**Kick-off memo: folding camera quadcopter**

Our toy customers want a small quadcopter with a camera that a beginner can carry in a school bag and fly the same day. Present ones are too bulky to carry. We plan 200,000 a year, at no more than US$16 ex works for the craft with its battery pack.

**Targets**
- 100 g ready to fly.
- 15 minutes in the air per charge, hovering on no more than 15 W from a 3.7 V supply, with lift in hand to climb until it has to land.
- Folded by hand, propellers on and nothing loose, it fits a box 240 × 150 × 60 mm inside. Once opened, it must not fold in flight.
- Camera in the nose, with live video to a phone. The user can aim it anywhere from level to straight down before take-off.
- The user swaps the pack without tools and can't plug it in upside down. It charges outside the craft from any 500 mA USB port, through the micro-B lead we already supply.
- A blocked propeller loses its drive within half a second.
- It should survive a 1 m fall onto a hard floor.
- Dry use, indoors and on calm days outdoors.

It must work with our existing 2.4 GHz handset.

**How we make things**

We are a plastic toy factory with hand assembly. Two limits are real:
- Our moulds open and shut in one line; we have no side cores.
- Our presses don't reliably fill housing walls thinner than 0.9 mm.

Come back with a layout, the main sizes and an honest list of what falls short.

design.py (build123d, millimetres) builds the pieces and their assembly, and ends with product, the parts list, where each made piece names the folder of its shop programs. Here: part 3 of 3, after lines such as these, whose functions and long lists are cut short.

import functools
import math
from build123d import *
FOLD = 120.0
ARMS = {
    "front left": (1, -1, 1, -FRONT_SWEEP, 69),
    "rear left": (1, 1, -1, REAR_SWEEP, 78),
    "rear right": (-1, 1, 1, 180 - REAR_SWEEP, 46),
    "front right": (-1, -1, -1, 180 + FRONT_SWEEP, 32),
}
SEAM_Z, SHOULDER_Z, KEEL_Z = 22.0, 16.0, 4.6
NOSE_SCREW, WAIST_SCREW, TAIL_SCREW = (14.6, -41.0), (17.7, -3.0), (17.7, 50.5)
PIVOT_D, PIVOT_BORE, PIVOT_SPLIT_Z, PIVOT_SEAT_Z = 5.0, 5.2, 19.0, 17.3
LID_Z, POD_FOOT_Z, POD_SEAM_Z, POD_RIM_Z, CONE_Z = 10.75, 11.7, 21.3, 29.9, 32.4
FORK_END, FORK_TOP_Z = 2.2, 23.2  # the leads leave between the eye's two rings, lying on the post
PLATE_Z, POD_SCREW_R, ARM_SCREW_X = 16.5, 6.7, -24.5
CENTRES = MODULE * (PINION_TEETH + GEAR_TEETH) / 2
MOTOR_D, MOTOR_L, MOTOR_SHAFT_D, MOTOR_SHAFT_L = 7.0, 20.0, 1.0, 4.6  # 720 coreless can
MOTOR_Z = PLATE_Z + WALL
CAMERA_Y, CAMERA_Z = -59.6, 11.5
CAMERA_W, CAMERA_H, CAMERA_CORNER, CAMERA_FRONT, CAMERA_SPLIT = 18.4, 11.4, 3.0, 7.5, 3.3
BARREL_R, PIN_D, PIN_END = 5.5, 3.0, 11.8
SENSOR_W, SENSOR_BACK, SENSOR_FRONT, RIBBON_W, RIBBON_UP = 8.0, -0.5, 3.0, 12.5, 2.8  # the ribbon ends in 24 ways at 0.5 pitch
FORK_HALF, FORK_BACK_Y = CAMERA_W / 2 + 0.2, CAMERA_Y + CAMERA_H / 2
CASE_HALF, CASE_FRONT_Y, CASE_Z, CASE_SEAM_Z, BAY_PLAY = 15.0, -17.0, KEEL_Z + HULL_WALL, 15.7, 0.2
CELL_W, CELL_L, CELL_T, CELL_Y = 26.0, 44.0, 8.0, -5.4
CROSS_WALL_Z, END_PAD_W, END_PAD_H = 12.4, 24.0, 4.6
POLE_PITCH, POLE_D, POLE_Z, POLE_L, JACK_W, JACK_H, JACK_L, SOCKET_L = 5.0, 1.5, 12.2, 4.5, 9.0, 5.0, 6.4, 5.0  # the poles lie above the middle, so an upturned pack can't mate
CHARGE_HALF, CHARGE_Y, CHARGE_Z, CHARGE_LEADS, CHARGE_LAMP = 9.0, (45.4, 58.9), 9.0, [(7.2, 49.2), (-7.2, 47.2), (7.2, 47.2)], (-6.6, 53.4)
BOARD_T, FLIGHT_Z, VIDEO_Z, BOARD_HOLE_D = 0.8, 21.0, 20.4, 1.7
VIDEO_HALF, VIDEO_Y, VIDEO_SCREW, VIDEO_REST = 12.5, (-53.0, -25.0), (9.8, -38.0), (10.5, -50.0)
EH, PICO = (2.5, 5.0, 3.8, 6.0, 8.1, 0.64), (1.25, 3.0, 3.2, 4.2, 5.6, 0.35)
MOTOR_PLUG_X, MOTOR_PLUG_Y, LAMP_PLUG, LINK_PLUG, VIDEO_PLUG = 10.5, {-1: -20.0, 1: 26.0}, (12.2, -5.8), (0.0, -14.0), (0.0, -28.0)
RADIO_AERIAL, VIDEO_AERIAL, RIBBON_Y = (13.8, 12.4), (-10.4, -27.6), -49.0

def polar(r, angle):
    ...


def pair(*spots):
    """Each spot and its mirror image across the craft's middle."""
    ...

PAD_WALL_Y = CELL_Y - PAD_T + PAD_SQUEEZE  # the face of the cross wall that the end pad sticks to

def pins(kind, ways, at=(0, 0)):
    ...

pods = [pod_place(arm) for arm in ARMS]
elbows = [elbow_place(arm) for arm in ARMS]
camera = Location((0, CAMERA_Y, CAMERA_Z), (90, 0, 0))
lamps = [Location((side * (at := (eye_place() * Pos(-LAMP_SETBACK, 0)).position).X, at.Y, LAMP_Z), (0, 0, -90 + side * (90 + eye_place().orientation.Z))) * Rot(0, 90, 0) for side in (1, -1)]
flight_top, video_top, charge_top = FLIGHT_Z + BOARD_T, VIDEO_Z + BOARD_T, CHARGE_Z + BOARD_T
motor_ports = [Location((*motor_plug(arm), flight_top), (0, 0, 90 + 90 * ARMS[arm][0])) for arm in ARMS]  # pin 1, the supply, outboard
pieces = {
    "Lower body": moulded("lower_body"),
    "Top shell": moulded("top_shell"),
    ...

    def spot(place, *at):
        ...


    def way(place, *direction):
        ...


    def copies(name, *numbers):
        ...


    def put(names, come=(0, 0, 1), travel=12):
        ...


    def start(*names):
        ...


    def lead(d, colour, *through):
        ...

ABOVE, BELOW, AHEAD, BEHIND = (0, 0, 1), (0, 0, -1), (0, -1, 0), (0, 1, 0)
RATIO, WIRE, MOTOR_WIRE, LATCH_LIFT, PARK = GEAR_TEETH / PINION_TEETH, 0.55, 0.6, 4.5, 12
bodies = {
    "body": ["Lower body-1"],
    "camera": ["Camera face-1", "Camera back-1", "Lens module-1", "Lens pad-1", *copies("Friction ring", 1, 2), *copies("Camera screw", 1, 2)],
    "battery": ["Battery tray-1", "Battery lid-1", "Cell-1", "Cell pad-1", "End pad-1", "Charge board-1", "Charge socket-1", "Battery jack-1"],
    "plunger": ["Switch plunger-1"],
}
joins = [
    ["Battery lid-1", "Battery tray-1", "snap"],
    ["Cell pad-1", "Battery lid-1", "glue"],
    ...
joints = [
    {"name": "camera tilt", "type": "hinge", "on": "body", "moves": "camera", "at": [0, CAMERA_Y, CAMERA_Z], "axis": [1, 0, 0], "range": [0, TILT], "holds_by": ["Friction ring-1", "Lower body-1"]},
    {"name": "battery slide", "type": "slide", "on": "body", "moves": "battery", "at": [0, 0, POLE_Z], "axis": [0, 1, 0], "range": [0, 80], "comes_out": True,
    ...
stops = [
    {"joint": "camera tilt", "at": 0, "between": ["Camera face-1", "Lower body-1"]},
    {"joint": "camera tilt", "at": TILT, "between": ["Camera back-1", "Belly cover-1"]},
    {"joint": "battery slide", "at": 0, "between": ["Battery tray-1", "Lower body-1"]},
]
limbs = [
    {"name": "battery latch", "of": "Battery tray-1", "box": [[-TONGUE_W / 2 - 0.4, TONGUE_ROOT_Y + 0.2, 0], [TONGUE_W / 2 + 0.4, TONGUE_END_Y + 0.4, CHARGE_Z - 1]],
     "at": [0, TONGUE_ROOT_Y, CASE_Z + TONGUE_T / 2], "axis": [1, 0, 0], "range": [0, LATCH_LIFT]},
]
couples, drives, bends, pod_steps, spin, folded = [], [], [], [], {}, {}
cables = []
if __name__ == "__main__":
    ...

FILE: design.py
    for k, (arm, (side, end, hand, heading, blades)) in enumerate(ARMS.items()):
        n, pod, elbow, both = k + 1, pods[k], elbows[k], (2 * k + 1, 2 * k + 2)
        propeller = f"Propeller {'AB'[k % 2]}-{k // 2 + 1}"
        neighbour = next(name for name, other in ARMS.items() if other[:2] == (side, -end))
        bodies[f"{arm} arm"] = [f"Pod base-{n}", f"Pod top-{n}", f"Gear cover-{n}", f"Motor-{n}", *copies("Bush", *both), *copies("Cover screw", *both), *copies("Pod screw", *both), f"Arm screw-{n}"]
        bodies[f"{arm} armature"] = [f"Motor rotor-{n}", f"Pinion-{n}"]
        bodies[f"{arm} propeller"] = [f"Gear-{n}", f"Rotor shaft-{n}", f"Adapter-{n}", propeller, f"Propeller screw-{n}"]
        joins += [[f"Motor-{n}", f"Pod base-{n}", "press"], [f"Pinion-{n}", f"Motor rotor-{n}", "press"], [f"Gear-{n}", f"Rotor shaft-{n}", "press"],
                  [f"Adapter-{n}", f"Rotor shaft-{n}", "press"], *[[name, f"Pod base-{n}", "press"] for name in copies("Bush", *both)]]
        # Before an arm folds, its blades are turned across it and its neighbour's across the craft.
        clear = {f"{arm} rotor": hand * (blades - heading - 90) % 180, f"{neighbour} rotor": ARMS[neighbour][2] * ARMS[neighbour][4] % 180}
        joints += [
            {"name": f"{arm} elbow", "type": "hinge", "on": "body", "moves": f"{arm} arm", "at": spot(elbow, 0, 0, POD_SEAM_Z), "axis": [0, 0, hand], "range": [0, FOLD],
             "after": clear, "holds_by": [f"Detent leaf-{n}", f"Pod base-{n}"]},
            {"name": f"{arm} rotor", "type": "hinge", "on": f"{arm} arm", "moves": f"{arm} propeller", "at": spot(pod, 0, 0, POD_SEAM_Z), "axis": [0, 0, -hand]},
            {"name": f"{arm} motor", "type": "hinge", "on": f"{arm} arm", "moves": f"{arm} armature", "at": spot(pod, -CENTRES, 0, POD_SEAM_Z), "axis": [0, 0, -hand]},
        ]
        stops += [{"joint": f"{arm} elbow", "at": at, "between": [f"Pod base-{n}", "Lower body-1"]} for at in (0, FOLD)]
        couples.append({"follows": f"{arm} motor", "drive": f"{arm} rotor", "ratio": -RATIO, "between": [f"Pinion-{n}", f"Gear-{n}"]})
        # 0.68 mN m an ampere, 88 % through the gears; the peak is that at the current limit. Hover: 4,500 rpm, 3.6 mN m, 1.2 A.
        # With the pack's sag, full throttle lifts 1.6 times the weight on a fresh cell, 1.4 at half charge and 1.3 when the craft lands itself.
        drives.append({"joint": f"{arm} rotor", "by": [f"Motor-{n}", f"Motor rotor-{n}"], "rated": 0.0043, "peak": 0.0067, "speed": 5500 * 6})
        bends.append([f"Detent leaf-{n}", f"Pod base-{n}"])
        pod_steps.append({"group": f"{arm} pod", "steps": [
            start(f"Pod base-{n}"), put(f"Bush-{both[0]}", BELOW), put(f"Bush-{both[1]}"),
            {"group": f"{arm} motor", "steps": [start(f"Motor-{n}", f"Motor rotor-{n}"), put(f"Pinion-{n}", BELOW, 6)]}, put(f"@{arm} motor", ABOVE, 22),
            {"group": f"{arm} shaft", "steps": [start(f"Rotor shaft-{n}"), put(f"Adapter-{n}")]}, put(f"@{arm} shaft", ABOVE, 22), put(f"Gear-{n}", BELOW, 8),
            put(f"Pod top-{n}", ABOVE, 30), put([*copies("Pod screw", *both), f"Arm screw-{n}"], BELOW, 16), put(f"Gear cover-{n}", BELOW), put(copies("Cover screw", *both), BELOW),
        ]})
        # Parked, all four blades lie parallel across the craft.
        spin[f"{arm} rotor"] = 1800 + hand * (blades - PARK) % 180
        folded |= {f"{arm} elbow": FOLD, f"{arm} rotor": spin[f"{arm} rotor"] + FOLD}
        # The leads lie on the pivot post, on the side away from the pocket, and wind 6 mm further round it as the arm folds; the loop before the plug gives that.
        for pole, (colour, tab) in enumerate(zip(("red", "blue") if hand > 0 else ("white", "black"), (1, -1))):
            x, y = polar(MOTOR_D / 2 + 0.36, 135)
            z, link, lane = POD_SEAM_Z + 0.5 + 0.7 * pole, f"{arm} arm", -hand * (PIVOT_D / 2 + MOTOR_WIRE)
            px, py, _ = spot(motor_ports[k], *pins(EH, 2)[pole])
            cables.append(lead(
                MOTOR_WIRE, colour,
                (link, spot(pod, x - CENTRES, hand * tab * y, MOTOR_Z + MOTOR_L - 0.9), BELOW),
                (link, spot(pod, x - CENTRES, hand * tab * y, z + 2.6), BELOW),
                (link, spot(pod, x - CENTRES - 2.6, hand * tab * (y - 0.2), z), way(pod, -1, -0.4 * hand * (tab > 0), 0)),
                (link, spot(pod, ARM_SCREW_X, -hand * 2.5, z), way(pod, -1, 0, 0)),
                (link, spot(elbow, FORK_END + 1, -hand * 2.7, z), way(pod, -1, 0, 0)),
                ("body", spot(elbow, -1, lane, z), way(elbow, -1, -0.15 * hand, 0)),
                ("body", spot(elbow, -11, -hand * 4.5, z + 1), way(elbow, -1, 0, 0.1)),
                ("body", spot(elbow, -22, -hand * 2, z + 2.5), way(elbow, -1, 0.3 * hand, 0.2)),
                ("body", [px - side * 2.5, py + end * (13 + pole), flight_top + EH[4] - 3], [-side, -0.5 * end, 0.2]),
                ("body", [px - side, py + end * 2, flight_top + EH[4] + 2], [side / 2, -end, 0]),
                ("body", [px, py, flight_top + EH[4]], BELOW),
            ))
    for side, place, port in zip((1, -1), lamps, pair(LAMP_PLUG)):
        for colour, leg, (px, py) in zip(("red", "black"), (1.25, -1.25), pins(PICO, 2, port)):
            cables.append(lead(WIRE, colour, ("body", spot(place, 0, leg, -4), way(place, 0, 0, -1)), ("body", [side * 11 + leg / 2, NOSE_SCREW[1], 27], BEHIND),
                               ("body", [side * 15.2 + leg / 3, MOTOR_PLUG_Y[-1], 28.5], BEHIND), ("body", [px, py - 2.6, flight_top + PICO[4] + 2.6], BEHIND), ("body", [px, py, flight_top + PICO[4]], BELOW)))

    for colour, (x, y0), (_, y1) in zip(("red", "black", "yellow"), pins(PICO, 3, VIDEO_PLUG), pins(PICO, 3, LINK_PLUG)):
        cables.append(lead(WIRE, colour, ("body", [x, y0, video_top + PICO[4]], ABOVE), ("body", [x, (y0 + y1) / 2, 32], BEHIND), ("body", [x, y1, flight_top + PICO[4]], BELOW)))
    for colour, (x, _) in zip(("red", "black"), pair((POLE_PITCH / 2, 0))):
        cables.append(lead(1.3, colour, ("battery", [x, CELL_Y, POLE_Z], AHEAD), ("battery", [x, CASE_FRONT_Y + JACK_L, POLE_Z], AHEAD)))
    for colour, (x, _), (px, py) in zip(("red", "black"), pair((POLE_PITCH / 2, 0)), CHARGE_LEADS):
        lane, z = math.copysign(CELL_W / 2 + 0.55, x), CROSS_WALL_Z + 0.9
        cables.append(lead(WIRE, colour, ("battery", [x, CASE_FRONT_Y + JACK_L, z], BEHIND), ("battery", [3 * x, PAD_WALL_Y - 1.6, z], [x, 0, 0]), ("battery", [lane, CELL_Y + 1, z], BEHIND),
                           ("battery", [lane, CELL_Y + CELL_L, z], BEHIND), ("battery", [px, py, charge_top + 1], BELOW), ("battery", [px, py, charge_top], BELOW)))
    cables += [
        lead(WIRE, "white", ("battery", [CHARGE_LEADS[2][0], CELL_Y + CELL_L, CROSS_WALL_Z + 0.9], BEHIND), ("battery", [*CHARGE_LEADS[2], charge_top], BELOW)),
        lead(0.15, "#c8781e", ("camera", spot(camera, 0, RIBBON_UP, SENSOR_BACK), BEHIND), ("camera", spot(camera, 0, RIBBON_UP, 1 - BARREL_R), BEHIND),
             ("body", [0, FORK_BACK_Y - 0.4, SHOULDER_Z + 1.8], [0, -0.5, 1]), ("body", [0, CAMERA_Y, VIDEO_Z + 1], ABOVE), ("body", [0, CAMERA_Y + 2.5, VIDEO_Z + 3.5], BEHIND),
             ("body", [0, VIDEO_Y[0] + 0.5, video_top + 0.5], BEHIND)),
        # quarter-wave aerials for 2.4 GHz, whose far ends are free
        lead(WIRE, "grey", ("body", [*RADIO_AERIAL, flight_top], ABOVE), ("body", [RADIO_AERIAL[0] + 1.5, RADIO_AERIAL[1] + 5, 27], BEHIND), ("body", [RADIO_AERIAL[0] + 1.5, RADIO_AERIAL[1] + 28, 29], BEHIND)),
        lead(WIRE, "grey", ("body", [*VIDEO_AERIAL, video_top], ABOVE), ("body", [VIDEO_AERIAL[0] + 2, VIDEO_AERIAL[1] - 6, 29], AHEAD), ("body", [VIDEO_AERIAL[0] + 4, VIDEO_AERIAL[1] - 26, 30], AHEAD)),
    ]

    order = [
        start("Lower body-1"),
        *pod_steps,
        *[put(f"@{arm} pod", ABOVE, 16) for arm in ARMS],
        put(copies("Detent leaf", 1, 2, 3, 4)),
        put([*copies("Arm cover A", 1, 2), *copies("Arm cover B", 1, 2)]),
        put([*copies("Pivot screw", 1, 2, 3, 4), *copies("Root screw", 1, 2, 3, 4)], BELOW),
        {"group": "flight board", "steps": [start("Flight board-1"), put("Battery socket-1", BELOW), put(["Power switch-1", "Switch plunger-1"]),
                                            put([*copies("Motor socket", 1, 2, 3, 4), *copies("Lamp socket", 1, 2), "Link socket-1"]), put("Barometer pad-1"), put("Barometer cap-1")]},
        {"group": "deck", "steps": [start("Deck-1"), put("@flight board", ABOVE, 24), put(copies("Board screw", 1, 2, 3, 4))]},
        put("@deck", ABOVE, 24),
        {"group": "video board", "steps": [start("Video board-1"), put("Link socket-2")]},
        put("@video board"),
        put(copies("Board screw", 5, 6)),
        put(copies("Lamp", 1, 2)),
        put([*copies("Motor plug", 1, 2, 3, 4), *copies("Lamp plug", 1, 2), *copies("Link plug", 1, 2)]),
        {"group": "belly", "steps": [
            start("Belly cover-1"),
            {"group": "camera", "steps": [start("Camera back-1"), {"group": "lens", "steps": [start("Lens module-1"), put("Lens pad-1", BEHIND)]}, put("@lens", AHEAD), put("Camera face-1", AHEAD),
                                          put(copies("Camera screw", 1, 2), BEHIND, 14), put("Friction ring-1", (1, 0, 0), 5), put("Friction ring-2", (-1, 0, 0), 5)]},
            put("@camera")]},
        put("@belly", BELOW, 20),  # its ribbon is plugged in while the body is still open
        put("Top shell-1", ABOVE, 24),
        put(copies("Shell screw", 1, 2, 3, 4), BELOW, 24),
        put(copies("Nose screw", 1, 2), BELOW, 24),
        put([*copies("Propeller A", 1, 2), *copies("Propeller B", 1, 2)], ABOVE, 14),
        put(copies("Propeller screw", 1, 2, 3, 4)),
        {"group": "battery", "steps": [start("Battery tray-1"), put("End pad-1", BEHIND, 5), put("Battery jack-1"), put("Cell-1"),
                                       {"group": "charger", "steps": [start("Charge board-1"), put("Charge socket-1")]}, put("@charger"),
                                       {"group": "lid", "steps": [start("Battery lid-1"), put("Cell pad-1", BELOW)]}, put("@lid")]},
        put("@battery", BEHIND, 85),
    ]

    product = {
        "name": "Folding camera quadcopter",
        "yearly": 200000,
        "pieces": pieces,
        "bodies": bodies,
        "joins": joins,
        "joints": joints,
        "stops": stops,
        "couples": couples,
        "limbs": limbs,
        "bends": bends,
        "drives": drives,
        "tools": [{"on": "Lens module-1", "at": spot(camera, 0, 0, CAMERA_FRONT), "payload_kg": 0}],
        "balances": True,
        "cables": cables,
        "order": order,
        "show": [
            {"light": True, "seconds": 0.4},
            {"move": {**spin, "camera tilt": 60}, "seconds": 3.0, "steady": True},
            {"move": {**folded, "camera tilt": 0}, "seconds": 1.4},
            {"move": {**spin, **{f"{arm} elbow": 0 for arm in ARMS}}, "seconds": 1.2},
        ],
        "spec": {"grams": 100, "size": [None, None, 50], "volts": 3.7, "watts": 15, "run_hours": 0.25},
    }
